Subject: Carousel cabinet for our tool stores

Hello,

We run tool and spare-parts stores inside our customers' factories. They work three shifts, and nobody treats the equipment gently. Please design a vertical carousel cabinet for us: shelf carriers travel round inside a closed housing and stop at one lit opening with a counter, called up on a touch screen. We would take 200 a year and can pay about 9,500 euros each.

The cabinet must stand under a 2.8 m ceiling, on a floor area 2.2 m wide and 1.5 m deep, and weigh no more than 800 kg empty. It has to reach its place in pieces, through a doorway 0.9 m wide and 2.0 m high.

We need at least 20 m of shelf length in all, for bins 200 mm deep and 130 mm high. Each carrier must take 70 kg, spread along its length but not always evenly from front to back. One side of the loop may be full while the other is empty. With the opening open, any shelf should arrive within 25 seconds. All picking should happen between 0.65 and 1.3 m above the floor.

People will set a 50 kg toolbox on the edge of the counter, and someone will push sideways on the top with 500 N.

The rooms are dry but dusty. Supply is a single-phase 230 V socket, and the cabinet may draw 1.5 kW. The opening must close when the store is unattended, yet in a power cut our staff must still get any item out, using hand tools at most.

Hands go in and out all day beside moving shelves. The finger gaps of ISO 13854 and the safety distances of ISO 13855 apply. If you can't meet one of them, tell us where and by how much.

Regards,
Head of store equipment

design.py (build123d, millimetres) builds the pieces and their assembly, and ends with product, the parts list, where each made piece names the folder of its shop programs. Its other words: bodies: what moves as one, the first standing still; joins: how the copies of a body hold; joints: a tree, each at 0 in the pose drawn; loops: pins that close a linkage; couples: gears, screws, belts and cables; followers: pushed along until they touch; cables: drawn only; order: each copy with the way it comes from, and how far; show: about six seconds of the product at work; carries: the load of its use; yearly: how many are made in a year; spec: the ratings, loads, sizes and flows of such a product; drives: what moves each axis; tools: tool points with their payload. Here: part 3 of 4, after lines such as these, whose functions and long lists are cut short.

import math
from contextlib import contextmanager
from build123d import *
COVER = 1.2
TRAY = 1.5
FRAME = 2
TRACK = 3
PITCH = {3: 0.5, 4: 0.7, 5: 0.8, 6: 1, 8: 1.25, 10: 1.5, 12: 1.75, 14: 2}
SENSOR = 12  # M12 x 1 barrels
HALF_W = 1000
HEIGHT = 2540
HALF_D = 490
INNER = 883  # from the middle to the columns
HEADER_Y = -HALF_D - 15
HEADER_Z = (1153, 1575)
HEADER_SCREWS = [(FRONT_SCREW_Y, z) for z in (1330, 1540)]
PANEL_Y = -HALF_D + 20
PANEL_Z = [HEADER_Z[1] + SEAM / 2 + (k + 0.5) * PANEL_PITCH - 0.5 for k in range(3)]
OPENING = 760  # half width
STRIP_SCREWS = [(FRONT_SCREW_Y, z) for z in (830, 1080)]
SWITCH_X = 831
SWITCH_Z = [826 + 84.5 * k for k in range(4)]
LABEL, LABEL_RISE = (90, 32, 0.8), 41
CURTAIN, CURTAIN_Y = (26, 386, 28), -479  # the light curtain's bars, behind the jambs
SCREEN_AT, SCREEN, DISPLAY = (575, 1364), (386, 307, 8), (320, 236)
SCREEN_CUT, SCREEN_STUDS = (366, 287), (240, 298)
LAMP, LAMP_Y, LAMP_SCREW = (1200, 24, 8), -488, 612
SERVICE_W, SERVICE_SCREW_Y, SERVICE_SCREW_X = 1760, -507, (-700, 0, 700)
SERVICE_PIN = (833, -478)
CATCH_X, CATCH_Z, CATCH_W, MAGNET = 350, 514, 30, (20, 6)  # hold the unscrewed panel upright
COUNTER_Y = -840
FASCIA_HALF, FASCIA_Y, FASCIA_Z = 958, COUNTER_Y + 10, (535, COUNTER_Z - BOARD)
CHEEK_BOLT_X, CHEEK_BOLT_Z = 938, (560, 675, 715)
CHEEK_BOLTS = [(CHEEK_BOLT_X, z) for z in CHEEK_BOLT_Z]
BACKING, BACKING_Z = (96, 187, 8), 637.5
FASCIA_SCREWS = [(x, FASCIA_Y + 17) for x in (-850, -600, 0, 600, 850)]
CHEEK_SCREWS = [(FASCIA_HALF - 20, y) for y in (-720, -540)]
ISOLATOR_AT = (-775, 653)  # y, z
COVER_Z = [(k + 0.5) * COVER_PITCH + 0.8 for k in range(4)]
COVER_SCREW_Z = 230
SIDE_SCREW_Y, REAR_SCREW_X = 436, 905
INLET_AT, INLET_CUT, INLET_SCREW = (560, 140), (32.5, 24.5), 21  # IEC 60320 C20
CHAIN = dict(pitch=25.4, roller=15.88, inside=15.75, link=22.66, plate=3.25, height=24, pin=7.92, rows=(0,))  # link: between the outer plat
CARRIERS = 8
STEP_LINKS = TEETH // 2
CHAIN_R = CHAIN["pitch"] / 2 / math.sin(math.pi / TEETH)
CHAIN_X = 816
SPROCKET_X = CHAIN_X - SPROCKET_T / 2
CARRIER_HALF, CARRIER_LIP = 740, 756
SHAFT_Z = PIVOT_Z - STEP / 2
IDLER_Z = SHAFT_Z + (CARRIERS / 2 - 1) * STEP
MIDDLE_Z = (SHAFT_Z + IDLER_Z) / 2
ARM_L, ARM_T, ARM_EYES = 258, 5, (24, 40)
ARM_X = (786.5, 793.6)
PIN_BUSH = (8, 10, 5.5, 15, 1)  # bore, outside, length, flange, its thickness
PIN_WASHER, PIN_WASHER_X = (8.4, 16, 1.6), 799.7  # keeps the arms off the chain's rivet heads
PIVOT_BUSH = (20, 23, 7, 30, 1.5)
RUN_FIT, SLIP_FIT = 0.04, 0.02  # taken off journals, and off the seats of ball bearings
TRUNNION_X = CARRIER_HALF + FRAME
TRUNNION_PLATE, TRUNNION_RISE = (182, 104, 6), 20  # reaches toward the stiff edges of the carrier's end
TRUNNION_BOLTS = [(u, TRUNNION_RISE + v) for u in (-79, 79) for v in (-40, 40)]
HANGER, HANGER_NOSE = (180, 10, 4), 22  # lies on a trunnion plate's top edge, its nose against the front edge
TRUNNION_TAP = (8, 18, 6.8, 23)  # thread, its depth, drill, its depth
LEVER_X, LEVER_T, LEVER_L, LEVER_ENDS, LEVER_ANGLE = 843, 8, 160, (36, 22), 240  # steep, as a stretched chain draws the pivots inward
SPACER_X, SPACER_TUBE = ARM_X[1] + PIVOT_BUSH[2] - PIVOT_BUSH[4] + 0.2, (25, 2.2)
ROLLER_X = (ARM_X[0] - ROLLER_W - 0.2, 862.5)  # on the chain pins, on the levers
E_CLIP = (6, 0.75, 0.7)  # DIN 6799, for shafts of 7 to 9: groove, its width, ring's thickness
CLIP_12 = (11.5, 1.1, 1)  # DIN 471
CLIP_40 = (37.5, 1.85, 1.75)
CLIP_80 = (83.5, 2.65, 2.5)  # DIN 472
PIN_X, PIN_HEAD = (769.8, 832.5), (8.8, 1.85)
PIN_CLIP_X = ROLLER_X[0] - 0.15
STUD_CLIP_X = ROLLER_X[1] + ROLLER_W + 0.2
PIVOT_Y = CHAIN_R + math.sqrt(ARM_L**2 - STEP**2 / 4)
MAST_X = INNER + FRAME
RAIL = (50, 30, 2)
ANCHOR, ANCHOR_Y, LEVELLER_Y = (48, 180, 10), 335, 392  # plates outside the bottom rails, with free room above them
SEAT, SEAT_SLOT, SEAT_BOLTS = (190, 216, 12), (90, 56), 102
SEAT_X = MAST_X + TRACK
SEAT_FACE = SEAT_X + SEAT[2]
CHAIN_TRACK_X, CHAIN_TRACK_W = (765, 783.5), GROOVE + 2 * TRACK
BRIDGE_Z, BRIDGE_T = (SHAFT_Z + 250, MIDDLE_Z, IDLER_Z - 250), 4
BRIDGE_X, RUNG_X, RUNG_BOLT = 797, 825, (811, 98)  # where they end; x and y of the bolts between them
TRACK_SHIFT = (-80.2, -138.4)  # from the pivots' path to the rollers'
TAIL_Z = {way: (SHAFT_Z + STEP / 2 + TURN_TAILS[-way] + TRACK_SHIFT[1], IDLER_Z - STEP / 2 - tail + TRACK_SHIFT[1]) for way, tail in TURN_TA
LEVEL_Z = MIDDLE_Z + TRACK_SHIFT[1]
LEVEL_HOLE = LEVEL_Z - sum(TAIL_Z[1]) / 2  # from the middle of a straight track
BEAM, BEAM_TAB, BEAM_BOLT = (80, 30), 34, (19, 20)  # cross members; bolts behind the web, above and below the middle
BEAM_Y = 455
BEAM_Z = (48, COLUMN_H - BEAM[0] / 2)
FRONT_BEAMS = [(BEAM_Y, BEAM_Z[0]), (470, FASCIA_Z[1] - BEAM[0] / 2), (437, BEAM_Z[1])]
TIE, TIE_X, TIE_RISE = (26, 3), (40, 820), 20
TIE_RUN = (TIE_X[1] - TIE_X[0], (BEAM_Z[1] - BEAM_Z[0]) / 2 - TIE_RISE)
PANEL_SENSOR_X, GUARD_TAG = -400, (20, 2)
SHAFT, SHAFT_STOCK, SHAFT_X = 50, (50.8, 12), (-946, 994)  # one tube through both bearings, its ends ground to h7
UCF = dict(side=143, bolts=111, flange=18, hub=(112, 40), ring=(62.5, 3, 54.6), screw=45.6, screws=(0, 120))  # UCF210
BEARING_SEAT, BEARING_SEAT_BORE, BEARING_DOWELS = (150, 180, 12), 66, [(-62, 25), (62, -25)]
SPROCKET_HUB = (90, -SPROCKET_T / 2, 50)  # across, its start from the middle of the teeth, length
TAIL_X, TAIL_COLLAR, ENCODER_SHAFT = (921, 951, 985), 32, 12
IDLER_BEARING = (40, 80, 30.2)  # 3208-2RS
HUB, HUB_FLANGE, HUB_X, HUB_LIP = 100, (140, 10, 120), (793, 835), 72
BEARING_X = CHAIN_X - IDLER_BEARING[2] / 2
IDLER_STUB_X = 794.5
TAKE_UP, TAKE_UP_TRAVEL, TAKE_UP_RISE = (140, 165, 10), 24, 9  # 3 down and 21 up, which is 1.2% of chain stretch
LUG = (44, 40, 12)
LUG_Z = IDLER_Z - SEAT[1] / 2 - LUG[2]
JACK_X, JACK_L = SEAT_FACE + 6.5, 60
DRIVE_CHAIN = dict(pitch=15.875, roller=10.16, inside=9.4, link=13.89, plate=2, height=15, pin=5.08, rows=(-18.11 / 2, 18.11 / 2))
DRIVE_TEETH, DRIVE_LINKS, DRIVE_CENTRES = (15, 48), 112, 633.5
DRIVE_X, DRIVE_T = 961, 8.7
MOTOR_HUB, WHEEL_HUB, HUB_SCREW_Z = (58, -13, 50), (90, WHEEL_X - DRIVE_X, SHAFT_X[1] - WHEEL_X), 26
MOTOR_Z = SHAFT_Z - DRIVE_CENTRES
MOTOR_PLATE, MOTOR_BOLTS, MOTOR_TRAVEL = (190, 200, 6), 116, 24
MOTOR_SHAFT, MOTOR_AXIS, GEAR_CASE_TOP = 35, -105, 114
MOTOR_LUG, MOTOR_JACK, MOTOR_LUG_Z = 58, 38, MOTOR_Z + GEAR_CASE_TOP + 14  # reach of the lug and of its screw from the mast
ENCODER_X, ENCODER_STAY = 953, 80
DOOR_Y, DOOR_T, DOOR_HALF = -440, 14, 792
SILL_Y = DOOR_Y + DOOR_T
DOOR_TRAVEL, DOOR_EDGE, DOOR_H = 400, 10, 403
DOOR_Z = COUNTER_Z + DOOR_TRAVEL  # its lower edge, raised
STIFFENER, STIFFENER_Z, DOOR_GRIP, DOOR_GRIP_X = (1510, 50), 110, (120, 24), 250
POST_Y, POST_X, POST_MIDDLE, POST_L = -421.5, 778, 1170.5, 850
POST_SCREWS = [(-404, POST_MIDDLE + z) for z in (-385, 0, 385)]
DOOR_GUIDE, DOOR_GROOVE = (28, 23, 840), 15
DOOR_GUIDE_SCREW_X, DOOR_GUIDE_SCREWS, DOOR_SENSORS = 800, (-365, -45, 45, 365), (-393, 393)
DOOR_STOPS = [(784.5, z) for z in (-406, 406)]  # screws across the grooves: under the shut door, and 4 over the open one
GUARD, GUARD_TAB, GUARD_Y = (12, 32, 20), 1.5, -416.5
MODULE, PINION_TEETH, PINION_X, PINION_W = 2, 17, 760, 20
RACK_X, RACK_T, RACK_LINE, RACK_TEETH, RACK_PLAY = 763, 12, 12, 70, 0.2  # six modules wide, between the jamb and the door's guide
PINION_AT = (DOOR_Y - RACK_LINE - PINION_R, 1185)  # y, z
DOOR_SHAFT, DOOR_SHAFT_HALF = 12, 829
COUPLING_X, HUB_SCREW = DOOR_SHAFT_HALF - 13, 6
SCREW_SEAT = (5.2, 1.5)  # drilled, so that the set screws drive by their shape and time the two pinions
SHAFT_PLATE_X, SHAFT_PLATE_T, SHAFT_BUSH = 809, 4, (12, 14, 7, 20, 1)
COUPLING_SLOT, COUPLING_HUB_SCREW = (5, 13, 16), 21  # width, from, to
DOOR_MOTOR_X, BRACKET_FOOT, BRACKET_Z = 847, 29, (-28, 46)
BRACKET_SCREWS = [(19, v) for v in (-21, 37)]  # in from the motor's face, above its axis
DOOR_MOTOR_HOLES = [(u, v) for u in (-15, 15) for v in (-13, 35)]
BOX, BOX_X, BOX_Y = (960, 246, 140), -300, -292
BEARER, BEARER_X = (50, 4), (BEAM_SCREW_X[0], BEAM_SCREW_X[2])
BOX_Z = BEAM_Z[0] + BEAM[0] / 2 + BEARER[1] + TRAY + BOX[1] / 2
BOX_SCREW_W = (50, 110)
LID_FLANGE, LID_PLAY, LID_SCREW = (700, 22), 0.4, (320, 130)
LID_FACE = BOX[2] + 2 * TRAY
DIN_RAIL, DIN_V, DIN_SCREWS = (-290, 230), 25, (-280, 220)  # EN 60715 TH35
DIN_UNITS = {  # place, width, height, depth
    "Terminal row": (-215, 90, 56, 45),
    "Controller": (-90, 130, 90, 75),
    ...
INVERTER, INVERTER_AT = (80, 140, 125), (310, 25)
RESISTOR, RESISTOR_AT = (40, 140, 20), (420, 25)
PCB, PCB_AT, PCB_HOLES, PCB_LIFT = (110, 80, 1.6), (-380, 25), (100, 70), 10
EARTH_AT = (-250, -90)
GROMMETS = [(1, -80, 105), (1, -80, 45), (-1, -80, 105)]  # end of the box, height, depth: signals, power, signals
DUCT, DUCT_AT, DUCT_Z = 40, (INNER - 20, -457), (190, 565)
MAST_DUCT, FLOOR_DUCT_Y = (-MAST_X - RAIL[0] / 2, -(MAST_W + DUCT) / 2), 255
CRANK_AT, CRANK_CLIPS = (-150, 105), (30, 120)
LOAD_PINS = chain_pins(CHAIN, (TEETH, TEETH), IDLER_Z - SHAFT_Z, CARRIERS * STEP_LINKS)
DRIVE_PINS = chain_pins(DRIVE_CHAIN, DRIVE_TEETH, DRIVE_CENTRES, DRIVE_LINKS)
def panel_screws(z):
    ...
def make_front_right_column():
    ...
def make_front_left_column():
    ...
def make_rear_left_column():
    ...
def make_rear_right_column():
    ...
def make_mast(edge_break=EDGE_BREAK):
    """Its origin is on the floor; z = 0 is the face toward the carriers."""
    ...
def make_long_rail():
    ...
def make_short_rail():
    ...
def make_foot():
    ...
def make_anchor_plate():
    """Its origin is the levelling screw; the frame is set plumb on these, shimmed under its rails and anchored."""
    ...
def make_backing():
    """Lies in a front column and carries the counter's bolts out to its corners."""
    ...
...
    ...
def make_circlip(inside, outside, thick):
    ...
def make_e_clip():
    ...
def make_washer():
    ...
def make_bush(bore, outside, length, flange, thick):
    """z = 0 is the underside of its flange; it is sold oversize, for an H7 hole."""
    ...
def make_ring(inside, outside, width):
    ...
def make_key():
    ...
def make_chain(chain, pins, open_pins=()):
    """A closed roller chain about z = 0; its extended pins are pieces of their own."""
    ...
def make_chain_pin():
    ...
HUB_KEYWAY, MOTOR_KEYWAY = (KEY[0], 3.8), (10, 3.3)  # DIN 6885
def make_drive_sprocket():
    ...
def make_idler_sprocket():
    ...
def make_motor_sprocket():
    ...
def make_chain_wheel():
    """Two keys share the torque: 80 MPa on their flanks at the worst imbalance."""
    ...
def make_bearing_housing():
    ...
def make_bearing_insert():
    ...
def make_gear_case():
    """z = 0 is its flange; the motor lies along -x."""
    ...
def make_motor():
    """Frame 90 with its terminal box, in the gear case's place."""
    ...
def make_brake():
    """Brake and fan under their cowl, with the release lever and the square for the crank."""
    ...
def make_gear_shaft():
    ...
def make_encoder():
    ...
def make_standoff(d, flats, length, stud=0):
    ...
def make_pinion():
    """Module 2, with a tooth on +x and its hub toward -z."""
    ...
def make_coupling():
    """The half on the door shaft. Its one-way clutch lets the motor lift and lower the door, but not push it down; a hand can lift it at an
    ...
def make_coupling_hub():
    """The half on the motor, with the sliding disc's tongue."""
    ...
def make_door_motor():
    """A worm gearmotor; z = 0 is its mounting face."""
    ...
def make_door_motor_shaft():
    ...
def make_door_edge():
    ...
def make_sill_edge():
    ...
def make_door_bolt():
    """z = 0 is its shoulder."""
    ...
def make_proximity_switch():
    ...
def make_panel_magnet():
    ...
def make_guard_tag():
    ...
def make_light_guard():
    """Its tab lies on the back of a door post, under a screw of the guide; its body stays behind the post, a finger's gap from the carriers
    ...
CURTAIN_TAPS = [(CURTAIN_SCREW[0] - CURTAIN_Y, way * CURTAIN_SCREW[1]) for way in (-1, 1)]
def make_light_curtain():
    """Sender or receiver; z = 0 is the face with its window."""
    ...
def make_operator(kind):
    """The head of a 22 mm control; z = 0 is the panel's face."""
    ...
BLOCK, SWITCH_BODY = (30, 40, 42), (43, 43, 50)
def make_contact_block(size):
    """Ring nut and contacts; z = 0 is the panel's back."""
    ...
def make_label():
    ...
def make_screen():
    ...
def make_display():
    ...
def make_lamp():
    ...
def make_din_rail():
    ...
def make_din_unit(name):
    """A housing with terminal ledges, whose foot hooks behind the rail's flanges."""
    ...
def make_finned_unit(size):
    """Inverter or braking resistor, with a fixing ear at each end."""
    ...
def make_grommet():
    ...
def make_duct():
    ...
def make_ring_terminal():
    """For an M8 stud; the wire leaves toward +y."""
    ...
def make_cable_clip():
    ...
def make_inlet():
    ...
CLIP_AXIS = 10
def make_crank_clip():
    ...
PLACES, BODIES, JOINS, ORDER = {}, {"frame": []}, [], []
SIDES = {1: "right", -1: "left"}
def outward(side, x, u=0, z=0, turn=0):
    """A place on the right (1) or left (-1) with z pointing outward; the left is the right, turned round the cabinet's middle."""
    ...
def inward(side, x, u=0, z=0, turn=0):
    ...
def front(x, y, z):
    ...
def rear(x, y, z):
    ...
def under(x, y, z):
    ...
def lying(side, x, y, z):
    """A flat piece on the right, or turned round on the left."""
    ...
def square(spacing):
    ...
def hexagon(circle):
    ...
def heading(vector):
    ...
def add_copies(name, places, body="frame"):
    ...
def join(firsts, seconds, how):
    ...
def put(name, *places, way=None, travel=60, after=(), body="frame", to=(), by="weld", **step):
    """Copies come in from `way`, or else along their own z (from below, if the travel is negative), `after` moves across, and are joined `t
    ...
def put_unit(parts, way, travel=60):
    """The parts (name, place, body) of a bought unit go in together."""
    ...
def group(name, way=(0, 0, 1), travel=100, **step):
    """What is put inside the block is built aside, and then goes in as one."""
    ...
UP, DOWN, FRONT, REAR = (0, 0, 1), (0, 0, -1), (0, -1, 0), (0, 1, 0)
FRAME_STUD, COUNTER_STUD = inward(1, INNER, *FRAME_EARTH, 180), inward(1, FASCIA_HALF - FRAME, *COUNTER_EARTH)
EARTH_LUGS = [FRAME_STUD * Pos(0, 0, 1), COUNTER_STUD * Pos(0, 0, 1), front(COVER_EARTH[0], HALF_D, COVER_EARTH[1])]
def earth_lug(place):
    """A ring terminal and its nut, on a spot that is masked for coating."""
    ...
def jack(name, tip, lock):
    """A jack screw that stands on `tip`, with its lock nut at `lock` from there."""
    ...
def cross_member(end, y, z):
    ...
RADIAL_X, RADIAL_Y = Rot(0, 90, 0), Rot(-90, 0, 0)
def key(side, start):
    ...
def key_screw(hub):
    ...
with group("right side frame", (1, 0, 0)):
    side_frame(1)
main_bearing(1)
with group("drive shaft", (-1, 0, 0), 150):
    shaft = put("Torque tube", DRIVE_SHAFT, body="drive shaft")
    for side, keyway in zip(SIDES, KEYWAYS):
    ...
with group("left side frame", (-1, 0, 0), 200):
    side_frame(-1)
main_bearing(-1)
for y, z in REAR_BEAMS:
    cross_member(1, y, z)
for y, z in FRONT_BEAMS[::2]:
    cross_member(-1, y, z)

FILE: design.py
for side in SIDES:
    for z, rise in ((BEAM_Z[0], 1), (BEAM_Z[1], -1)):
        start, run = Vector(side * TIE_X[0], z), Vector(side * TIE_RUN[0], rise * TIE_RUN[1])
        put("Tie", rear(start.X + run.X / 2, BEAM_Y, z + run.Y / 2) * Rot(0, 0, -heading(run)))
        put("Bolt M8x16", *[rear(p.X, BEAM_Y + TIE[1], p.Y) for p in (start, start + run)], travel=20)
        put("Nut M8", *[front(p.X, BEAM_Y - FRAME, p.Y) for p in (start, start + run)], travel=50)

# Carrier k hangs between chain pins k and k + 1, as (y, z); carrier 0 is at the counter.
PINS = [Vector(0, SHAFT_Z) + LOAD_PINS[k * STEP_LINKS] for k in range(CARRIERS)]
PIVOTS = [(a + b) / 2 + (b - a).normalized().rotate(Axis.Z, 90) * math.sqrt(ARM_L**2 - (b - a).length ** 2 / 4) for a, b in zip(PINS, PINS[1:] + PINS[:1])]
PIN_BODY = ["front pins"] * 3 + ["top pins"] + ["rear pins"] * 3 + ["bottom pins"]
LEVER_ROLLERS = {}


def on_axis(side, x, point, turn=0):
    return outward(side, x, side * point.X, point.Y, turn)


WHEEL_TURN = heading(DRIVE_PINS[DRIVE_LINKS // 2] - Vector(0, DRIVE_CENTRES))
MOTOR_TURN = heading(DRIVE_PINS[0])

for side, hand in SIDES.items():
    out, inside, idler = (side, 0, 0), (-side, 0, 0), f"{hand} idler"
    put("Set screw M10x10", *[outward(side, SEAT_X, 0, SHAFT_Z, angle) * Pos((SHAFT - SLIP_FIT) / 2 + 10, 0, UCF["screw"]) * RADIAL_X for angle in UCF["screws"]], travel=10, body="drive shaft")
    with group(f"{hand} take-up", out, 130):
        plate = put("Take-up plate", outward(side, SEAT_FACE, 0, IDLER_Z))
        put("Idler stub", outward(side, IDLER_STUB_X, 0, IDLER_Z), travel=-60, to=plate)
    put("Bolt M12x20", *[outward(side, SEAT_FACE + TAKE_UP[2], 0, IDLER_Z) * at for at in square(SEAT_BOLTS)], travel=30)
    edge = IDLER_Z - TAKE_UP_RISE - TAKE_UP[1] / 2
    jack(f"{hand} jack screw", under(side * JACK_X, 0, edge), edge - LUG_Z)
    with group(idler, inside):
        hub = put("Idler hub", outward(side, HUB_X[0], 0, IDLER_Z), body=idler)
        bearing = outward(side, BEARING_X, 0, IDLER_Z)
        outer_ring, inner_ring = put_unit([("Idler bearing outer ring", bearing, idler), ("Idler bearing inner ring", bearing, "frame")], inside)
        join([outer_ring], hub, "press")
        put("Circlip 80", bearing * Pos(0, 0, -0.05 - CLIP_80[2]), travel=-20, body=idler)
        put("Idler sprocket", outward(side, SPROCKET_X, 0, IDLER_Z), travel=-60, body=idler)
        put("Bolt M8x25", *[inward(side, SPROCKET_X, 0, IDLER_Z) * at for at in hexagon(HUB_FLANGE[2])], travel=30, body=idler)
    put("Circlip 40", bearing * Pos(0, 0, -0.05 - CLIP_40[2]), travel=-20)


def fit_arm(side, k, layer):
    """The arm next to the chain (1) leads its carrier, the other (0) trails it."""
    role, pin = ("trailing", "leading")[layer], PINS[(k + layer) % CARRIERS]
    reach, body = PIVOTS[k] - pin, f"{role} arms {k + 1}"
    place = on_axis(side, ARM_X[layer], pin, heading(Vector(side * reach.X, reach.Y)))
    with group(f"{SIDES[side]} {role} arm {k + 1}", (-side, 0, 0), 32):
        arm = put("Arm", place, body=body)
        put("Pin bush", place * under(0, 0, ARM_T), travel=-20, body=body, to=arm, by="press")
        put("Pivot bush", place * Pos(ARM_L, 0), travel=-20, body=body, to=arm, by="press")


def fit_lever(side, k):
    pivot, body, tip = PIVOTS[k], f"carrier {k + 1}", Pos(LEVER_L, 0)
    away = (2 * pivot - PINS[k] - PINS[(k + 1) % CARRIERS]).normalized() * 50
    with group(f"{SIDES[side]} lever {k + 1}", path=[[-19 * side, 0, 0], [0, round(away.X), round(away.Y)]]):
        lever = put("Lever", on_axis(side, LEVER_X, pivot, LEVER_ANGLE), body=body)
        put("Spacer", on_axis(side, SPACER_X, pivot), travel=-20, body=body, to=lever)
        put("Roller stud", on_axis(side, LEVER_X + 2, pivot, LEVER_ANGLE) * tip, body=body, to=lever)
        LEVER_ROLLERS[side, k], = put("Roller", on_axis(side, ROLLER_X[1], pivot, LEVER_ANGLE) * tip, body=body)
        put("Circlip 12", on_axis(side, STUD_CLIP_X + 0.05, pivot, LEVER_ANGLE) * tip, body=body)


def fit_trunnion(side, k):
    pivot, body = PIVOTS[k], f"carrier {k + 1}"
    with group(f"{SIDES[side]} trunnion {k + 1}", (-side, 0, 0), 120):
        trunnion = put("Trunnion", on_axis(side, TRUNNION_X, pivot, LEVER_ANGLE), body=body)
        put("Trunnion plate", on_axis(side, TRUNNION_X, pivot), travel=-20, body=body, to=trunnion)
    put("Bolt M8x16", on_axis(side, LEVER_X + LEVER_T, pivot), travel=20, body=body)


def hang_carrier(k, **way_in):
    pivot, body = PIVOTS[k], f"carrier {k + 1}"
    with group(body, FRONT, 1000, **way_in):
        tray = put("Carrier body", Pos(0, *tuple(pivot)[:2]), body=body)
        shelf = put("Shelf", Pos(0, *tuple(pivot)[:2]), way=FRONT, travel=280, body=body, to=tray)
        for side, hand in SIDES.items():
            end = put(f"{hand.title()} carrier end", Pos(side * CARRIER_HALF, pivot.X, pivot.Y), way=(side, 0, 0), body=body, to=tray + shelf)
            put("Hanger", on_axis(1, side * TRUNNION_X - HANGER[2] * (side < 0), pivot), way=(side, 0, 0), body=body, to=end)
    put("Bolt M6x10", *[on_axis(side, CARRIER_HALF, pivot) * under(u, v, 0) for side in SIDES for u, v in TRUNNION_BOLTS], travel=20, body=body)


# Each pivot is pinned by its trunnion before the next is begun; the top one closes the ring, once the rear carriers are lowered in past it.
TOP, REAR_RUN, FRONT_RUN = 3, (4, 5, 6), (7, 0, 1, 2)
for side, hand in SIDES.items():
    fit_lever(side, TOP)  # it lies behind the chain
    chain = add_copies("Load chain", [outward(1, side * CHAIN_X, 0, SHAFT_Z)])
    chain += [add_copies("Chain pin", [on_axis(side, PIN_X[0], pin)], body)[0] for pin, body in zip(PINS, PIN_BODY)]
    ORDER.append({"put": chain, "in_place": "wound"})
    for pin, body in zip(PINS, PIN_BODY):
        put("Pin washer", on_axis(side, PIN_WASHER_X, pin), travel=-40, body=body)
    fit_arm(side, TOP, 1)
    for k in (*REAR_RUN, *FRONT_RUN):
        fit_lever(side, k)
        fit_arm(side, k, 1)
        fit_arm(side, k, 0)
        fit_trunnion(side, k)
    fit_arm(side, TOP, 0)
    for pin, body in zip(PINS, PIN_BODY):
        put("Chain roller", on_axis(side, ROLLER_X[0], pin), travel=-20, body=body)
        put("Pin clip", on_axis(side, PIN_CLIP_X - E_CLIP[1], pin), way=(0, -side, 0), travel=15, body=body)
    with group(f"{hand} chain tracks", (-side, 0, 0), 80):
        rungs = put("Rung", *[lying(side, RUNG_X, 0, z + BRIDGE_T) for z in BRIDGE_Z])
        for end in (-1, 1):
            put("Chain track", inward(side, CHAIN_TRACK_X[0], side * end * CHAIN_R, MIDDLE_Z), way=(0, end, 0), to=rungs)
    bolts = [(side * RUNG_BOLT[0], end * RUNG_BOLT[1], z) for z in BRIDGE_Z for end in (-1, 1)]
    put("Bolt M8x16", *[Pos(x, y, z + 2 * BRIDGE_T) for x, y, z in bolts], travel=20, after=[(-150 * side, 0, 0)])
    put("Nut M8", *[under(*bolt) for bolt in bolts], travel=20, after=[(-150 * side, 0, 0)])
for k in reversed(REAR_RUN):
    lift = 100 if k == REAR_RUN[-1] else 30  # the lowest one passes over the torque tube
    hang_carrier(k, path=[[0, 0, lift], [0, -PIVOT_Y, 0], [0, 0, PIVOTS[TOP].Y - PIVOTS[k].Y - lift], [0, -700, 0]])
for side in SIDES:
    fit_trunnion(side, TOP)
for k in (TOP, *FRONT_RUN):
    hang_carrier(k)

GEAR, WHEEL = outward(1, MAST_X, 0, MOTOR_Z), outward(1, DRIVE_X, 0, SHAFT_Z)
MOTOR_SPROCKET = outward(1, DRIVE_X, 0, MOTOR_Z, MOTOR_TURN) * Rot(180, 0, 0)
put_unit([("Gear case", GEAR, "frame"), ("Motor", GEAR, "frame"), ("Brake", GEAR, "frame"), ("Gear shaft", GEAR * Rot(0, 0, MOTOR_TURN), "gear shaft")], (-1, 0, 0), 120)
put("Bolt M10x25", *[outward(1, SEAT_X + MOTOR_PLATE[2], 0, MOTOR_Z) * at for at in square(MOTOR_BOLTS)], travel=30)
put("Motor sprocket", MOTOR_SPROCKET, travel=-60, body="gear shaft")
put("Set screw M8x8", MOTOR_SPROCKET * Pos(MOTOR_SHAFT / 2 + 3 + 8, 0, HUB_SCREW_Z) * RADIAL_X, travel=30, after=[(60, 0, 0)], body="gear shaft")
for keyway in KEYWAYS[2:]:
    key(*keyway)
put("Chain wheel", WHEEL, body="drive shaft")
for turn in (0, 180):
    key_screw(WHEEL * Rot(0, 0, turn))
put("Drive chain", outward(1, DRIVE_X, 0, MOTOR_Z), in_place="wound")
jack("motor jack screw", Pos(MAST_X - MOTOR_JACK, 0, MOTOR_Z + GEAR_CASE_TOP), MOTOR_LUG_Z + LUG[2] - MOTOR_Z - GEAR_CASE_TOP)

ENCODER = outward(-1, ENCODER_X, 0, SHAFT_Z)
put("Encoder stay", outward(-1, SEAT_X, 0, SHAFT_Z + ENCODER_STAY), travel=20)
join(put_unit([("Encoder", ENCODER, "frame"), ("Encoder hub", ENCODER, "drive shaft")], (-1, 0, 0))[1:], ["Tail stub-1"], "clamp")
put("Screw M5x10", ENCODER * Pos(0, ENCODER_STAY, 6.2), travel=15)
LEVEL_SENSOR = outward(-1, MAST_X - TRACK, TRACK_SHIFT[0] + PIVOT_Y, LEVEL_Z)
put("Proximity switch", LEVEL_SENSOR, travel=10)
put("Sensor nut", LEVEL_SENSOR * Pos(0, 0, TRACK), travel=50)
put("Cable duct", Pos(*MAST_DUCT, DUCT_Z[0]), way=FRONT, to=["Mast-2"], by="glue")
put("Cable clip", outward(-1, MAST_X + RAIL[0], TRACK_SHIFT[0] + PIVOT_Y, TAIL_Z[1][0]), to=["Short rail-5"], by="glue")

# Electrical box
INSIDE = front(BOX_X, BOX_Y, BOX_Z)
BOX_TOP = BOX_Z + BOX[1] / 2 + TRAY
BOARD_AT = INSIDE * Pos(*PCB_AT, PCB_LIFT)
put("Bearer", *[Pos(x, 0, BEAM_Z[0] + BEAM[0] / 2) for x in BEARER_X], way=FRONT, travel=900)
put("Screw 4.8", *[Pos(x, end * BEARER_SCREW_Y, BEAM_Z[0] + BEAM[0] / 2 + BEARER[1]) for x in BEARER_X for end in (-1, 1)], travel=15)

FLOOR_DUCT = front(BEARER_X[1], FLOOR_DUCT_Y, BEAM_Z[0] + (BEAM[0] + DUCT) / 2 + BEARER[1])
put("Cable duct", FLOOR_DUCT, way=UP, to=["Bearer-2"], by="glue")
with group("electrical box", path=[[0, 0, 10], [0, -300, 0]]):
    box = put("Electrical box", INSIDE)
    put("Grommet", *[INSIDE * Pos(end * BOX[0] / 2, v, w) * Rot(0, 90 * end, 0) for end, v, w in GROMMETS], travel=10)
    din_rail = put("Mounting rail", INSIDE * Pos(0, DIN_V), travel=150)
    put("Screw 4.8", *[INSIDE * Pos(u, DIN_V, 1) for u in DIN_SCREWS], travel=15)
    for name, (u, *_) in DIN_UNITS.items():
        put(name, INSIDE * Pos(u, DIN_V), to=din_rail, by="snap")
    for name, size, at in (("Inverter", INVERTER, INVERTER_AT), ("Braking resistor", RESISTOR, RESISTOR_AT)):
        put(name, INSIDE * Pos(at), travel=150)
        put("Screw 4.8", *[INSIDE * Pos(*ear, 2) for ear in ears(size, at)], travel=15)
    put("Board post", *[INSIDE * Pos(at) for at in PCB_POSTS], travel=10)
    put("Nut M3", *[INSIDE * under(*at, -TRAY) for at in PCB_POSTS], travel=10)
    put("Relay board", BOARD_AT, travel=150)
    put("Screw M3x6", *[INSIDE * Pos(*at, PCB_LIFT + PCB[2]) for at in PCB_POSTS], travel=10)
    put("Bolt M6x10", INSIDE * under(*EARTH_AT, -TRAY), travel=15)
    put("Nut M6", INSIDE * Pos(EARTH_AT), travel=15)
    crank_at = Pos(BOX_X + CRANK_AT[0], BOX_Y - CRANK_AT[1], BOX_TOP)
    clips = put("Crank clip", *[crank_at * Pos(u, 0) for u in CRANK_CLIPS], travel=20)
    put("Screw 4.8", *[Pos(BOX_X + u, BOX_Y - w, BOX_TOP + 3) for u, w in CLIP_SCREWS], travel=15)
    with group("hand crank", UP, 20):
        crank = put("Crank", crank_at * Pos(0, 0, CLIP_AXIS), to=clips, by="snap")
        put("Crank socket", crank_at * Pos(15, 0, CLIP_AXIS), way=(-1, 0, 0), travel=30, to=crank)
put("Screw M5x10", *[Pos(x, BOX_Y - w, BOX_Z - BOX[1] / 2) for x in BEARER_X for w in BOX_SCREW_W], travel=15, after=[(0, -150, 0)])
put("Box lid", INSIDE * Pos(0, -LID_PLAY / 2, LID_FACE))
put("Screw 4.8", *[Pos(BOX_X + u, BOX_Y - w, BOX_TOP + TRAY) for u, w in LID_SCREWS], travel=15)
for side, hand in SIDES.items():
    put("Cable duct", Pos(side * DUCT_AT[0], DUCT_AT[1], DUCT_Z[0]), way=FRONT, to=[f"Front {hand} column-1"], by="glue")
PANEL_SENSOR = rear(PANEL_SENSOR_X, -HALF_D + 7, BEAM_Z[0])
with group("panel sensor", FRONT, 30):
    put("Guard switch", PANEL_SENSOR)
    put("Sensor nut", front(PANEL_SENSOR_X, -BEAM_Y, BEAM_Z[0]), travel=40)
put("Sensor nut", rear(PANEL_SENSOR_X, FRAME - BEAM_Y, BEAM_Z[0]), travel=20)
cross_member(-1, *FRONT_BEAMS[1])

# Door
SEAT_FLOOR, LEAF_Z = DOOR_SHAFT / 2 - SCREW_SEAT[1], DOOR_Z + DOOR_EDGE + DOOR_H / 2
PINION_AXIS = Vector(PINION_AT)
DOOR_MOTOR, COUPLING = on_axis(-1, DOOR_MOTOR_X, PINION_AXIS), on_axis(-1, COUPLING_X, PINION_AXIS)
DOOR_BOLT_AT = outward(-1, POST_X + DOOR_GUIDE[0], -DOOR_Y - DOOR_T / 2, POST_MIDDLE + DOOR_SENSORS[0])
DOOR_SENSOR_AT = [outward(1, POST_X + DOOR_GROOVE + 0.5, DOOR_Y + DOOR_T / 2, POST_MIDDLE + z) for z in DOOR_SENSORS]
with group("door unit", FRONT, 120):
    with group("door", UP):
        leaf = put("Door leaf", front(0, DOOR_Y, LEAF_Z), body="door")
        put("Door stiffener", *[rear(0, SILL_Y, LEAF_Z + way * STIFFENER_Z) for way in (-1, 1)], body="door", to=leaf)
        put("Rack", *[outward(1, x, DOOR_Y - RACK_LINE, PINION_AT[1]) for x in (RACK_X, -RACK_X - RACK_T)], way=FRONT, body="door", to=leaf)
        put("Door edge", Pos(0, DOOR_Y + DOOR_T / 2, DOOR_Z), way=DOWN, body="door", to=leaf, by="glue")
    with group("pinion shaft", FRONT, 30):
        put("Door shaft", on_axis(1, 0, PINION_AXIS), body="pinion shaft")
        for side in SIDES:
            pinion = on_axis(side, PINION_X, PINION_AXIS, 90 - 90 * side)
            put("Pinion", pinion, travel=100, body="pinion shaft")
            put("Set screw M5x8", pinion * Pos(0, SEAT_FLOOR + 8, -HUB_SCREW) * RADIAL_Y, travel=10, body="pinion shaft")
    for side, hand in SIDES.items():
        turned_over = Rot(0, 90 - 90 * side, 0)
        with group(f"{hand} door post", (side, 0, 0), 80):
            post = put("Door post", Pos(side * INNER, POST_Y, POST_MIDDLE) * turned_over)
            plate = put("Shaft plate", on_axis(1, side * SHAFT_PLATE_X - SHAFT_PLATE_T * (side < 0), PINION_AXIS), way=FRONT, to=post)
            put("Shaft bush", on_axis(side, SHAFT_PLATE_X, PINION_AXIS), travel=-20, to=plate, by="press")
            put("Door guide", Pos(side * POST_X, POST_Y, POST_MIDDLE) * turned_over, way=(-side, 0, 0))
            screws = [rear(side * DOOR_GUIDE_SCREW_X, POST_Y + FRAME, POST_MIDDLE + z) for z in DOOR_GUIDE_SCREWS]
            put("Light guard", *[screw * Rot(0, 0, 90 - 90 * side) for screw in screws[:2]], travel=20)
            put("Screw 4.8", *[screw * Pos(0, 0, GUARD_TAB) for screw in screws[:2]], *screws[2:], travel=15)
            if side > 0:
                put("Proximity switch", *DOOR_SENSOR_AT, travel=20)
                put("Sensor nut", *[at * Pos(0, 0, DOOR_GUIDE[0] - DOOR_GROOVE - 0.5) for at in DOOR_SENSOR_AT], travel=36)
            else:
                put("Door bolt", DOOR_BOLT_AT, travel=20)
    put("Stop screw", *[rear(side * x, POST_Y + FRAME, POST_MIDDLE + z) for side in SIDES for x, z in DOOR_STOPS], travel=30)
    put("Coupling", COUPLING, travel=20, body="pinion shaft")
    put("Set screw M5x8", COUPLING * Pos(0, SEAT_FLOOR + 8, HUB_SCREW) * RADIAL_Y, travel=12, body="pinion shaft")
    with group("door drive", path=[[0, -27.5, 0], [0, 0, 50], [0, -60, 0]]):
        put_unit([("Door motor", DOOR_MOTOR, "frame"), ("Door motor shaft", DOOR_MOTOR, "pinion shaft")], (-1, 0, 0), 30)
        put("Motor bracket", DOOR_MOTOR, travel=-30)
        put("Screw M4x10", *[DOOR_MOTOR * under(u, v, -TRACK) for u, v in DOOR_MOTOR_HOLES], travel=40)
        put("Coupling hub", COUPLING, travel=-30, body="pinion shaft")
        put("Set screw M5x8", COUPLING * Pos(0, 3 + 8, COUPLING_HUB_SCREW) * RADIAL_Y, travel=12, body="pinion shaft")
    put("Screw 4.8", *[front(w - DOOR_MOTOR_X, POST_Y - TRACK, PINION_AT[1] + v) for w, v in BRACKET_SCREWS], travel=90)
put("Screw 4.8", *[outward(side, MAST_X, side * y, z) for side in SIDES for y, z in POST_SCREWS], travel=15)


def control(name, place, wall=COVER, contacts="Contact block"):
    """A 22 mm control: the head from the front, the ring nut and contacts from behind."""
    put(name, place, travel=20)
    put(contacts, place * Pos(0, 0, -wall), travel=-100)


def clinch_nuts(screws, sides, on):
    put("Clinch nut", *[inward(side, INNER - COVER, side * y, z) for side in sides for y, z in screws], travel=10, to=on, by="press")


# Counter
with group("counter", FRONT):
    fascia = put("Fascia", Pos(0, FASCIA_Y, FASCIA_Z[0]))
    put("Clinch nut", *[Pos(x, SERVICE_SCREW_Y, FASCIA_Z[0] + COVER) for x in SERVICE_SCREW_X], travel=10, to=fascia, by="press")
    for side, hand in SIDES.items():
        put(f"{hand.title()} cheek", outward(side, FASCIA_HALF, side * sum(CHEEK_Y) / 2, sum(CHEEK_Z) / 2), to=fascia)
    put("Catch bracket", *[Pos(side * CATCH_X, CATCH_Y, CATCH_Z) for side in SIDES], way=REAR, to=fascia)
    ISOLATOR = outward(1, FASCIA_HALF, *ISOLATOR_AT)
    put("Weld stud", COUNTER_STUD, to=["Right cheek-1"])
    earth_lug(EARTH_LUGS[1])
    control("Isolator", ISOLATOR, FRAME, "Isolator body")
    magnets = put("Panel magnet", *[front(side * CATCH_X, CATCH_Y, CATCH_Z) for side in SIDES], travel=15)
    put("Nut M4", *[rear(side * CATCH_X, CATCH_Y + FRAME, CATCH_Z) for side in SIDES], travel=15)
put("Bolt M8x16", *[front(side * x, -HALF_D - FRAME, z) for side in SIDES for x, z in CHEEK_BOLTS], travel=20)
for name in ("Middle top", "Right top", "Left top"):
    put(name, Pos(0, COUNTER_Y, FASCIA_Z[1]), way=FRONT, travel=450)
put("Screw 3.5", *[under(x, y, FASCIA_Z[1] - COVER) for x, y in FASCIA_SCREWS], travel=15)
put("Screw 3.5", *[under(x, y, FASCIA_Z[1] - FRAME) for x, y in SILL_SCREWS + [(side * x, y) for side in SIDES for x, y in CHEEK_SCREWS]], travel=240)
put("Sill edge", Pos(0, DOOR_Y, FASCIA_Z[1]), travel=30, after=[(0, -450, 0)], to=["Middle top-1"], by="glue")

# Front
CONTROLS = {1: ["Stop button", "Selector", "Selector", "Selector"], -1: [None, "Amber lamp", "Reset button", None]}
SCREEN_PLACE = front(SCREEN_AT[0], HEADER_Y, SCREEN_AT[1])
for side, hand in SIDES.items():
    with group(f"{hand} strip", FRONT):
        strip_copy = put(f"{hand.title()} strip", front(side * (INNER + OPENING) / 2, HEADER_Y, sum(STRIP_Z) / 2))
        clinch_nuts(STRIP_SCREWS, [side], strip_copy)
        curtain = outward(side, OPENING + COVER, side * CURTAIN_Y, sum(STRIP_Z) / 2, 90 - 90 * side)
        put("Light curtain", curtain, way=REAR)
        put("Screw M4x10", *[curtain * under(u, v, -COVER) for u, v in CURTAIN_TAPS], travel=15)
        for name, z in zip(CONTROLS[side], SWITCH_Z):
            if name:
                control(name, front(side * SWITCH_X, HEADER_Y, z))
        if side > 0:
            put("Legend plate", *[front(SWITCH_X, HEADER_Y, z + LABEL_RISE) for z in SWITCH_Z], to=strip_copy, by="glue")
with group("header", FRONT):
    clinch_nuts(HEADER_SCREWS, SIDES, put("Header", front(0, HEADER_Y, sum(HEADER_Z) / 2)))
    screen = put_unit([("Touch screen", SCREEN_PLACE, "frame"), ("Display", SCREEN_PLACE * Pos(0, 0, SCREEN[2] - 3), "frame")], FRONT)
    join(screen[1:], screen[:1], "glue")
    put("Nut M4", *[SCREEN_PLACE * under(a * SCREEN_STUDS[0] / 2, b * SCREEN_STUDS[1] / 2, -COVER) for a in (-1, 1) for b in (-1, 1)], travel=60)
    put("Lamp", under(0, LAMP_Y, HEADER_Z[0]), travel=20)
    put("Screw 4.8", *[under(side * LAMP_SCREW, LAMP_Y, HEADER_Z[0] - 1.5) for side in SIDES], travel=15)
put("Screw M5x10", *[outward(side, MAST_X, side * y, z) for side in SIDES for y, z in STRIP_SCREWS + HEADER_SCREWS], travel=140)
for n, z in enumerate(PANEL_Z, 1):
    with group(f"upper panel {n}", FRONT):
        clinch_nuts(panel_screws(z), SIDES, put("Upper panel", front(0, PANEL_Y, z)))
    put("Screw M5x10", *[outward(side, MAST_X, side * y, height) for side in SIDES for y, height in panel_screws(z)], travel=140)
for side, foot in ((1, "Foot-1"), (-1, "Foot-3")):
    put("Panel pin", Pos(side * SERVICE_PIN[0], SERVICE_PIN[1], 0.5), to=[foot], by="press")
with group("service panel", turn={"at": [0, -HALF_D, SERVICE_Z[0]], "axis": [1, 0, 0], "angle": 20}, path=[[0, -10, 20], [0, -400, 0]]):
    panel = put("Service panel", front(0, -HALF_D, sum(SERVICE_Z) / 2), to=magnets, by="magnet")
    put("Guard tag", rear(PANEL_SENSOR_X, COVER - HALF_D, BEAM_Z[0]), to=panel, by="glue")
put("Screw M5x10", *[under(x, SERVICE_SCREW_Y, SERVICE_Z[1]) for x in SERVICE_SCREW_X], travel=15)


# Covers
def cover(name, place, screw_x):
    if name == "Vented cover":
        with group("vented cover", REAR):
            put(name, place)
            put("Bolt M8x16", EARTH_LUGS[2] * under(0, 0, -COVER), travel=20)
            earth_lug(EARTH_LUGS[2])
    else:
        put(name, place)
    put("Screw 4.8", *[place * Pos(a * screw_x, b * COVER_SCREW_Z) for a in (-1, 1) for b in (-1, 1)], travel=15)


for z in COVER_Z:
    for side in SIDES:
        cover("Side cover", outward(side, HALF_W + COVER, 0, z), SIDE_SCREW_Y)
    cover("Vented cover" if z == COVER_Z[0] else "Rear cover", rear(0, HALF_D + COVER, z), REAR_SCREW_X)
INLET = rear(INLET_AT[0], HALF_D + COVER, INLET_AT[1])
put("Mains inlet", INLET, travel=40)
put("Screw 3.5", *[INLET * Pos(side * INLET_SCREW, 0, 3) for side in SIDES], travel=15)
for side in SIDES:
    put("Roof", lying(side, 0, 0, HEIGHT))
    put("Screw 4.8", *[Pos(side * x, y, HEIGHT) for x, y in ROOF_SCREWS], travel=15)


def placed(name, piece):
    return [place * piece for place in PLACES[name]]


if __name__ == "__main__":
    assembly = Compound(children=[
        *placed("Mast", make_mast()),  # Mast
        *placed("Long rail", make_long_rail()),  # Long rail
        *placed("Short rail", make_short_rail()),  # Short rail
        *placed("Front right column", make_front_right_column()),  # Front right column
        *placed("Backing", make_backing()),  # Backing
        *placed("Foot", make_foot()),  # Foot
        *placed("Anchor plate", make_anchor_plate()),  # Anchor plate
        *placed("Straight track", make_straight_track()),  # Straight track
        *placed("Rear right column", make_rear_right_column()),  # Rear right column
        *placed("Seat", make_seat()),  # Seat
        *placed("Bearing seat", make_bearing_seat()),  # Bearing seat
        *placed("Bearing dowel", make_dowel(30)),  # Bearing dowel
        *placed("Diamond pin", make_diamond_pin()),  # Diamond pin
        *placed("Jack lug", make_jack_lug()),  # Jack lug
        *placed("Motor plate", make_motor_plate()),  # Motor plate
        *placed("Motor lug", make_motor_lug()),  # Motor lug
        *placed("Weld stud", make_weld_stud()),  # Weld stud
        *placed("Bridge", make_bridge()),  # Bridge
        *placed("Rung", make_rung()),  # Rung
        *placed("Chain track", make_chain_track()),  # Chain track
        *placed("Ring terminal", make_ring_terminal()),  # Ring terminal
        *placed("Nut M8", make_nut(8, 13, 8, 17.9)),  # Nut M8
        *placed("Turn plate", make_turn_plate()),  # Turn plate
        *placed("Upper turn plate", make_upper_turn_plate()),  # Upper turn plate
        *placed("Turn sleeve", make_turn_sleeve()),  # Turn sleeve
        *placed("Inner guide", make_inner_guide()),  # Inner guide
        *placed("Outer guide", make_outer_guide()),  # Outer guide
        *placed("Front left column", make_front_left_column()),  # Front left column
        *placed("Rear left column", make_rear_left_column()),  # Rear left column
        *placed("Cross member", make_cross_member()),  # Cross member
        *placed("Bolt M8x16", make_flange_bolt(8, 16)),  # Bolt M8x16
        *placed("Tie", make_tie()),  # Tie
        *placed("Lever", make_lever()),  # Lever
        *placed("Roller stud", make_roller_stud()),  # Roller stud
        *placed("Roller", make_roller()),  # Roller
        *placed("Circlip 12", make_circlip(CLIP_12[0], 15.5, CLIP_12[2])),  # Circlip 12
        *placed("Bearing housing", make_bearing_housing()),  # Bearing housing
        *placed("Bearing insert", make_bearing_insert()),  # Bearing insert
        *placed("Bolt M14x35", make_flange_bolt(14, 35)),  # Bolt M14x35
        *placed("Set screw M10x10", make_set_screw(10, 10)),  # Set screw M10x10
        *placed("Drive sprocket", make_drive_sprocket()),  # Drive sprocket
        *placed("Set screw M8x8", make_set_screw(8, 8)),  # Set screw M8x8
        *placed("Take-up plate", make_take_up_plate()),  # Take-up plate
        *placed("Idler stub", make_idler_stub()),  # Idler stub
        *placed("Bolt M12x20", make_flange_bolt(12, 20)),  # Bolt M12x20
        *placed("Jack screw", make_hexagon_bolt(12, JACK_L, 18, 7.5)),  # Jack screw
        *placed("Jack nut", make_nut(12, 18, 10.8)),  # Jack nut
        *placed("Idler hub", make_idler_hub()),  # Idler hub
        *placed("Idler bearing outer ring", make_ring(60.1, *IDLER_BEARING[1:])),  # Idler bearing outer ring
        *placed("Idler bearing inner ring", make_ring(IDLER_BEARING[0], 60, IDLER_BEARING[2])),  # Idler bearing inner ring
        *placed("Circlip 80", make_circlip(70, CLIP_80[0], CLIP_80[2])),  # Circlip 80
        *placed("Idler sprocket", make_idler_sprocket()),  # Idler sprocket
        *placed("Bolt M8x25", make_flange_bolt(8, 25)),  # Bolt M8x25
        *placed("Circlip 40", make_circlip(CLIP_40[0], 46.5, CLIP_40[2])),  # Circlip 40
        *placed("Tail stub", make_tail_stub()),  # Tail stub
        *placed("Torque tube", make_torque_tube()),  # Torque tube
        *placed("Shaft sleeve", make_shaft_sleeve()),  # Shaft sleeve
        *placed("Bolt M10x25", make_flange_bolt(10, 25)),  # Bolt M10x25
        *placed("Load chain", make_chain(CHAIN, LOAD_PINS, range(0, len(LOAD_PINS), STEP_LINKS))),  # Load chain
        *placed("Chain pin", make_chain_pin()),  # Chain pin
        *placed("Pin washer", make_washer()),  # Pin washer
        *placed("Chain roller", make_chain_roller()),  # Chain roller
        *placed("Pin clip", make_e_clip()),  # Pin clip
        *placed("Arm", make_arm()),  # Arm
        *placed("Pin bush", make_bush(*PIN_BUSH)),  # Pin bush
        *placed("Pivot bush", make_bush(*PIVOT_BUSH)),  # Pivot bush
        *placed("Spacer", make_spacer()),  # Spacer
        *placed("Trunnion", make_trunnion()),  # Trunnion
        *placed("Trunnion plate", make_trunnion_plate()),  # Trunnion plate
        *placed("Carrier body", make_carrier_body()),  # Carrier body
        *placed("Shelf", make_shelf()),  # Shelf
        *placed("Right carrier end", make_right_carrier_end()),  # Right carrier end
        *placed("Left carrier end", make_left_carrier_end()),  # Left carrier end
        *placed("Hanger", make_hanger()),  # Hanger
        *placed("Bolt M6x10", make_flange_bolt(6, 10)),  # Bolt M6x10
        *placed("Gear case", make_gear_case()),  # Gear case
        *placed("Motor", make_motor()),  # Motor
        *placed("Brake", make_brake()),  # Brake
        *placed("Gear shaft", make_gear_shaft()),  # Gear shaft
        *placed("Motor sprocket", make_motor_sprocket()),  # Motor sprocket
        *placed("Key", make_key()),  # Key
        *placed("Chain wheel", make_chain_wheel()),  # Chain wheel
        *placed("Set screw M8x16", make_set_screw(8, 16)),  # Set screw M8x16
        *placed("Drive chain", make_chain(DRIVE_CHAIN, DRIVE_PINS)),  # Drive chain
        *placed("Encoder stay", make_standoff(5, 8, ENCODER_X + 5 - SEAT_X, 10)),  # Encoder stay
        *placed("Encoder", make_encoder()),  # Encoder
        *placed("Encoder hub", make_ring(ENCODER_SHAFT, 20, 30)),  # Encoder hub
        *placed("Screw M5x10", make_pan_screw(5, 10, pointed=False)),  # Screw M5x10
        *placed("Proximity switch", make_proximity_switch()),  # Proximity switch
        *placed("Guard switch", make_proximity_switch()),  # Guard switch
        *placed("Guard tag", make_guard_tag()),  # Guard tag
        *placed("Sensor nut", make_nut(SENSOR, 17, 4)),  # Sensor nut
        *placed("Cable duct", make_duct()),  # Cable duct
        *placed("Cable clip", make_cable_clip()),  # Cable clip
        *placed("Bearer", make_bearer()),  # Bearer
        *placed("Screw 4.8", make_pan_screw(4.8, 13)),  # Screw 4.8
        *placed("Electrical box", make_electrical_box()),  # Electrical box
        *placed("Grommet", make_grommet()),  # Grommet
        *placed("Mounting rail", make_din_rail()),  # Mounting rail
        *placed("Terminal row", make_din_unit("Terminal row")),  # Terminal row
        *placed("Controller", make_din_unit("Controller")),  # Controller
        *placed("Safety relay", make_din_unit("Safety relay")),  # Safety relay
        *placed("Power supply", make_din_unit("Power supply")),  # Power supply
        *placed("Contactor", make_din_unit("Contactor")),  # Contactor
        *placed("Breaker", make_din_unit("Breaker")),  # Breaker
        *placed("Inverter", make_finned_unit(INVERTER)),  # Inverter
        *placed("Braking resistor", make_finned_unit(RESISTOR)),  # Braking resistor
        *placed("Board post", make_standoff(3, 5.5, PCB_LIFT, 6)),  # Board post
        *placed("Nut M3", make_nut(3, 5.5, 2.4)),  # Nut M3
        *placed("Relay board", make_relay_board()),  # Relay board
        *placed("Screw M3x6", make_pan_screw(3, 6, pointed=False)),  # Screw M3x6
        *placed("Nut M6", make_nut(6, 10, 6, 14.2)),  # Nut M6
        *placed("Crank clip", make_crank_clip()),  # Crank clip
        *placed("Crank", make_crank()),  # Crank
        *placed("Crank socket", make_crank_socket()),  # Crank socket
        *placed("Box lid", make_box_lid()),  # Box lid
        *placed("Door leaf", make_door_leaf()),  # Door leaf
        *placed("Door stiffener", make_door_stiffener()),  # Door stiffener
        *placed("Rack", make_rack()),  # Rack
        *placed("Door edge", make_door_edge()),  # Door edge
        *placed("Door shaft", make_door_shaft()),  # Door shaft
        *placed("Pinion", make_pinion()),  # Pinion
        *placed("Set screw M5x8", make_set_screw(5, 8)),  # Set screw M5x8
        *placed("Door post", make_door_post()),  # Door post
        *placed("Shaft plate", make_shaft_plate()),  # Shaft plate
        *placed("Shaft bush", make_bush(*SHAFT_BUSH)),  # Shaft bush
        *placed("Door guide", make_door_guide()),  # Door guide
        *placed("Stop screw", make_pan_screw(4.8, 25)),  # Stop screw
        *placed("Door bolt", make_door_bolt()),  # Door bolt
        *placed("Coupling", make_coupling()),  # Coupling
        *placed("Coupling hub", make_coupling_hub()),  # Coupling hub
        *placed("Motor bracket", make_motor_bracket()),  # Motor bracket
        *placed("Door motor", make_door_motor()),  # Door motor
        *placed("Door motor shaft", make_door_motor_shaft()),  # Door motor shaft
        *placed("Screw M4x10", make_pan_screw(4, 10, pointed=False)),  # Screw M4x10
        *placed("Fascia", make_fascia()),  # Fascia
        *placed("Clinch nut", make_clinch_nut()),  # Clinch nut
        *placed("Right cheek", make_right_cheek()),  # Right cheek
        *placed("Left cheek", make_left_cheek()),  # Left cheek
        *placed("Catch bracket", make_catch_bracket()),  # Catch bracket
        *placed("Panel magnet", make_panel_magnet()),  # Panel magnet
        *placed("Isolator", make_operator("isolator")),  # Isolator
        *placed("Isolator body", make_contact_block(SWITCH_BODY)),  # Isolator body
        *placed("Middle top", make_middle_top()),  # Middle top
        *placed("Right top", make_right_top()),  # Right top
        *placed("Left top", make_left_top()),  # Left top
        *placed("Sill edge", make_sill_edge()),  # Sill edge
        *placed("Screw 3.5", make_pan_screw(3.5, 13)),  # Screw 3.5
        *placed("Right strip", make_right_strip()),  # Right strip
        *placed("Light guard", make_light_guard()),  # Light guard
        *placed("Light curtain", make_light_curtain()),  # Light curtain
        *placed("Stop button", make_operator("stop")),  # Stop button
        *placed("Contact block", make_contact_block(BLOCK)),  # Contact block
        *placed("Selector", make_operator("selector")),  # Selector
        *placed("Legend plate", make_label()),  # Legend plate
        *placed("Left strip", make_left_strip()),  # Left strip
        *placed("Amber lamp", make_operator("lamp")),  # Amber lamp
        *placed("Reset button", make_operator("button")),  # Reset button
        *placed("Header", make_header()),  # Header

        *placed("Touch screen", make_screen()),  # Touch screen
        *placed("Display", make_display()),  # Display
        *placed("Nut M4", make_nut(4, 7, 3.2)),  # Nut M4
        *placed("Lamp", make_lamp()),  # Lamp
        *placed("Upper panel", make_upper_panel()),  # Upper panel
        *placed("Panel pin", make_dowel(10)),  # Panel pin
        *placed("Service panel", make_service_panel()),  # Service panel
        *placed("Side cover", make_side_cover()),  # Side cover
        *placed("Vented cover", make_vented_cover()),  # Vented cover
        *placed("Rear cover", make_rear_cover()),  # Rear cover
        *placed("Mains inlet", make_inlet()),  # Mains inlet
        *placed("Roof", make_roof()),  # Roof
    ])


def made(material, finish, *names, threads=None):
    """Entries for made pieces; their threads are (size, from, to), all female."""
    tapped = {"threads": [thread(False, *each) for each in threads]} if threads else {}
    return {name: {"folder": name.lower().replace(" ", "_").replace("-", "_"), "material": material, "finish": finish, **tapped} for name in names}


def thread(male, d, start, end, pitch=None):
    return {"male": male, "d": d, "pitch": pitch or PITCH[d], "from": [round(c, 3) + 0 for c in start], "to": [round(c, 3) + 0 for c in end]}


def bought(what, material, finish, grams, *threads):
    return {"bought": what, "material": material, "finish": finish, "grams": grams, **({"threads": list(threads)} if threads else {})}


def flange_bolt(d, length, grams):
    return {f"Bolt M{d}x{length}": bought(f"serrated hex flange bolt M{d} x {length}, class 8.8, zinc plated, DIN 6921", "steel, class 8.8", ZINC, grams, thread(True, d, (0, 0, -PITCH[d]), (0, 0, -length)))}


def flange_nut(d, grams):
    return {f"Nut M{d}": bought(f"serrated flange nut M{d}, class 8, zinc plated, DIN 6923", "steel, class 8", ZINC, grams, thread(False, d, (0, 0, 0), (0, 0, d)))}


def radial(d, start, end, z, angle=0):
    return thread(False, d, *[Vector(r, 0, z).rotate(Axis.Z, angle) for r in (start, end)])


GREY, WHITE, ZINC, STEEL = "#b4b4b2 paint", "#eef0ee paint", "zinc steel", "bright steel"
SHEET, PLATE, C45 = "steel DC01", "mild steel S235", "steel C45"
GEARMOTOR = "helical-bevel gear motor 400 N m, 18.7 rpm, 75:1, 1.1 kW 230 V 4.7 A, with spring brake"  # the brake holds 10 N m at the motor
DOOR_GEARMOTOR = "self-locking worm gear motor 24 V 2 A, 30 rpm, 5 N m"
ENCODER_UNIT = "hollow-shaft multi-turn absolute encoder 58 mm, 24 V, 13 + 12 bit, with clamp ring"  # a lap is four turns
TOUCH_SCREEN = "15 inch touch panel computer 24 V 20 W"
UCF210 = "four-bolt flange ball bearing UCF210, bore 50, with two dowel holes"
LOAD_CHAIN = "roller chain 16A-1, simplex, 136 pitches, every 17th pin extended on one side and grooved"  # a matched pair; the pins come hardened, pressed and riveted
DOOR_COUPLING = "Oldham coupling 12 to 8 with set screws and a one-way roller clutch, 12 N m"
BEARING_3208 = "double-row ball bearing 3208-2RS C3, 40 x 80 x 30.2"
BARREL = thread(True, 22, (0, 0, 0), (0, 0, -14), 1.5)

PIECES = {
    **made(SHEET, GREY, "Front right column", "Front left column", "Rear right column", "Rear left column", "Cross member", "Door post", "Door leaf", "Upper panel", "Header",
           "Right strip", "Left strip", "Service panel", "Side cover", "Rear cover", "Vented cover", "Roof", "Fascia", "Right cheek", "Left cheek", "Electrical box", "Box lid",
           "Door stiffener", "Catch bracket"),
    **made(SHEET, WHITE, "Carrier body", "Shelf", "Right carrier end", "Left carrier end"),
    **made(PLATE, GREY, "Mast", "Long rail", "Short rail", "Foot", "Motor plate", "Bridge", "Chain track", "Turn plate", "Inner guide", "Outer guide", "Tie",
           "Shaft plate", "Rung", "Upper turn plate", "Motor bracket"),
    **made("structural steel S355", GREY, "Rack"),
    **made(PLATE, WHITE, "Hanger"),
    **made(PLATE, GREY, "Straight track", threads=[(SENSOR, (0, LEVEL_HOLE, -TRACK), (0, LEVEL_HOLE, 0), 1)]),
    **made(PLATE, GREY, "Seat", threads=[(12, at.position, at.position + (0, 0, SEAT[2])) for at in square(SEAT_BOLTS)]),
    **made(PLATE, GREY, "Bearing seat", threads=[(d, at.position, at.position + (0, 0, BEARING_SEAT[2])) for d, at in [(14, at) for at in square(UCF["bolts"])] + [(5, Pos(0, ENCODER_STAY))]]),
    **made(PLATE, GREY, "Anchor plate", threads=[(12, (0, 0, 0), (0, 0, ANCHOR[2]))]),
    **made(PLATE, GREY, "Motor lug", threads=[(12, (MOTOR_JACK, 0, 0), (MOTOR_JACK, 0, LUG[2]))]),
    **made(PLATE, GREY, "Bearer", threads=[(5, (0, BOX_Y - w, 0), (0, BOX_Y - w, BEARER[1])) for w in BOX_SCREW_W]),
    **made(PLATE, GREY, "Backing", threads=[(8, (0, z - BACKING_Z, 0), (0, z - BACKING_Z, BACKING[2])) for z in CHEEK_BOLT_Z]),
    **made(PLATE, GREY, "Jack lug", threads=[(12, (JACK_X - SEAT_X, 0, 0), (JACK_X - SEAT_X, 0, LUG[2]))]),
    **made(PLATE, ZINC, "Arm", "Lever", "Roller stud", "Spacer", "Take-up plate", "Crank", "Crank socket", "Turn sleeve", "Shaft sleeve"),
    **made(PLATE, ZINC, "Trunnion plate", threads=[(6, (u, v, 0), (u, v, TRUNNION_PLATE[2])) for u, v in TRUNNION_BOLTS]),
    **made("structural steel S355", ZINC, "Trunnion", threads=[(TRUNNION_TAP[0], (0, 0, TRUNNION[-1][2]), (0, 0, TRUNNION[-1][2] - TRUNNION_TAP[1]))]),
    **made(PLATE, ZINC, "Idler stub"),
    **made(C45, "blackened steel", "Tail stub"),
    **made(C45, STEEL, "Door shaft", "Torque tube"),
    **made(PLATE, "blackened steel", "Idler hub", threads=[(8, at.position + (0, 0, IDLER_HUB[1][1]), at.position + (0, 0, IDLER_HUB[1][2])) for at in hexagon(HUB_FLANGE[2])]),
    **made("acetal (POM)", "white plastic", "Roller", "Chain roller"),
    **made("acetal (POM)", "white plastic", "Door guide", threads=[(SENSOR, (DOOR_GROOVE, -DOOR_GUIDE[1] / 2, z), (DOOR_GUIDE[0], -DOOR_GUIDE[1] / 2, z), 1) for z in DOOR_SENSORS]),
    **made("MDF", "#d8d8d6 paint", "Middle top", "Right top", "Left top"),
    **made("FR4", "green plastic", "Relay board"),
    **flange_bolt(6, 10, 7), **flange_bolt(8, 16, 16), **flange_bolt(8, 25, 19), **flange_bolt(10, 25, 31), **flange_bolt(12, 20, 41), **flange_bolt(14, 35, 76),
    **flange_nut(6, 4), **flange_nut(8, 8),
    **{name: {"bought": size} for name, size in {
        "Screw 4.8": "TAPPING 4.8x13", "Screw 3.5": "TAPPING 3.5x13", "Screw M3x6": "ISO7045 M3x6", "Screw M4x10": "ISO7045 M4x10", "Screw M5x10": "ISO7045 M5x10",
        "Clinch nut": "CLINCH M5", "Set screw M5x8": "ISO4026 M5x8", "Set screw M8x8": "ISO4026 M8x8", "Set screw M8x16": "ISO4026 M8x16", "Jack screw": f"ISO4017 M12x{JACK_L}",
        "Jack nut": "ISO4032 M12", "Nut M3": "ISO4032 M3", "Nut M4": "ISO4032 M4", "Panel pin": "ISO2338 6x10", "Bearing dowel": "ISO2338 6x30",
        "Set screw M10x10": "ISO4026 M10x10", "Stop screw": "TAPPING 4.8x25", "Pin washer": "ISO7089 M8", "Pin clip": "DIN6799 6"}.items()},
    "Weld stud": bought("weld stud M8 x 16, ISO 13918 PT, steel 4.8, copper plated", PLATE, "copper plated steel", 5.3, thread(True, 8, (0, 0, 2), (0, 0, 16))),
    "Diamond pin": bought("shouldered diamond locating pin, shank 6 m6 x 10, collar 8 x 2.5, head 5.94 x 16, hardened and ground", "hardened alloy steel", STEEL, 5.5),
    "Ring terminal": bought("uninsulated earth lug for an M8 stud, 2.5 mm2", "copper", "tin-plated copper", 1.4),
    "Circlip 12": {**bought("shaft circlip 12 x 1 to DIN 471", "spring steel", "blackened steel", 0.5), "flexible": True},
    "Circlip 40": {**bought("shaft circlip 40 x 1.75 to DIN 471", "spring steel", "blackened steel", 6), "flexible": True},
    "Circlip 80": {**bought("bore circlip 80 x 2.5 to DIN 472", "spring steel", "blackened steel", 24), "flexible": True},
    "Pin bush": bought("PTFE-lined flange bush 8 x 10 x 5.5", "steel with bronze and PTFE lining", "tin-plated steel", 1.8),
    "Shaft bush": bought("PTFE-lined flange bush 12 x 14 x 7", "steel with bronze and PTFE lining", "tin-plated steel", 3.4),
    "Pivot bush": bought("moulded dry-running flange bush 20 x 23 x 7, flange 30", "PA6-GF30", "dark grey plastic", 1.6),
    "Key": bought("parallel key DIN6885 B 14 x 9 x 45, steel C45", C45, STEEL, 44),
    "Bearing housing": bought(UCF210, "cast iron", "green paint", 2100),
    "Bearing insert": bought(UCF210, "bearing steel 100Cr6", STEEL, 420, *[radial(10, SHAFT / 2, UCF["ring"][0] / 2, UCF["screw"], angle) for angle in UCF["screws"]]),
    "Idler bearing outer ring": bought(BEARING_3208, "bearing steel 100Cr6", STEEL, 340),
    "Idler bearing inner ring": bought(BEARING_3208, "bearing steel 100Cr6", STEEL, 240),
    "Load chain": bought(LOAD_CHAIN, "steel", "grey steel", 9000),
    "Chain pin": bought(LOAD_CHAIN, "hardened alloy steel", "blackened steel", 24),
    "Drive sprocket": bought("sprocket 16A, 34 hardened teeth, bore 50 with keyway under a tooth gap", C45, "blackened steel", 6600, radial(8, SHAFT / 2 + HUB_KEYWAY[1], SPROCKET_HUB[0] / 2, HUB_SCREW_Z)),
    "Idler sprocket": bought("plate sprocket 16A, 34 hardened teeth, bore 100 with six bolt holes", C45, "blackened steel", 4700),
    "Drive chain": bought("roller chain 10A-2, duplex, 112 pitches", "steel", "grey steel", 3600),
    "Motor sprocket": bought("duplex sprocket 10A, 15 hardened teeth, bore 35 with keyway", C45, "blackened steel", 820, radial(8, MOTOR_SHAFT / 2 + MOTOR_KEYWAY[1], MOTOR_HUB[0] / 2, HUB_SCREW_Z)),
    "Chain wheel": bought("duplex sprocket 10A, 48 teeth, bore 50 with two keyways", C45, "blackened steel", 7000,
                          *[radial(8, SHAFT / 2 + HUB_KEYWAY[1], WHEEL_HUB[0] / 2, HUB_SCREW_Z, angle) for angle in (0, 180)]),
    "Gear case": bought(GEARMOTOR, "cast iron", "#3c5a78 paint", 19000, *[thread(False, 10, at.position, at.position - (0, 0, 20)) for at in square(MOTOR_BOLTS)]),
    "Motor": bought(GEARMOTOR, "aluminium", "#3c5a78 paint", 14000),
    "Brake": bought(GEARMOTOR, "steel", "#3c5a78 paint", 4500),
    "Gear shaft": bought(GEARMOTOR, "steel", STEEL, 1500),
    "Encoder": bought(ENCODER_UNIT, "aluminium", "black paint", 260),
    "Encoder hub": bought(ENCODER_UNIT, "stainless steel", STEEL, 45),
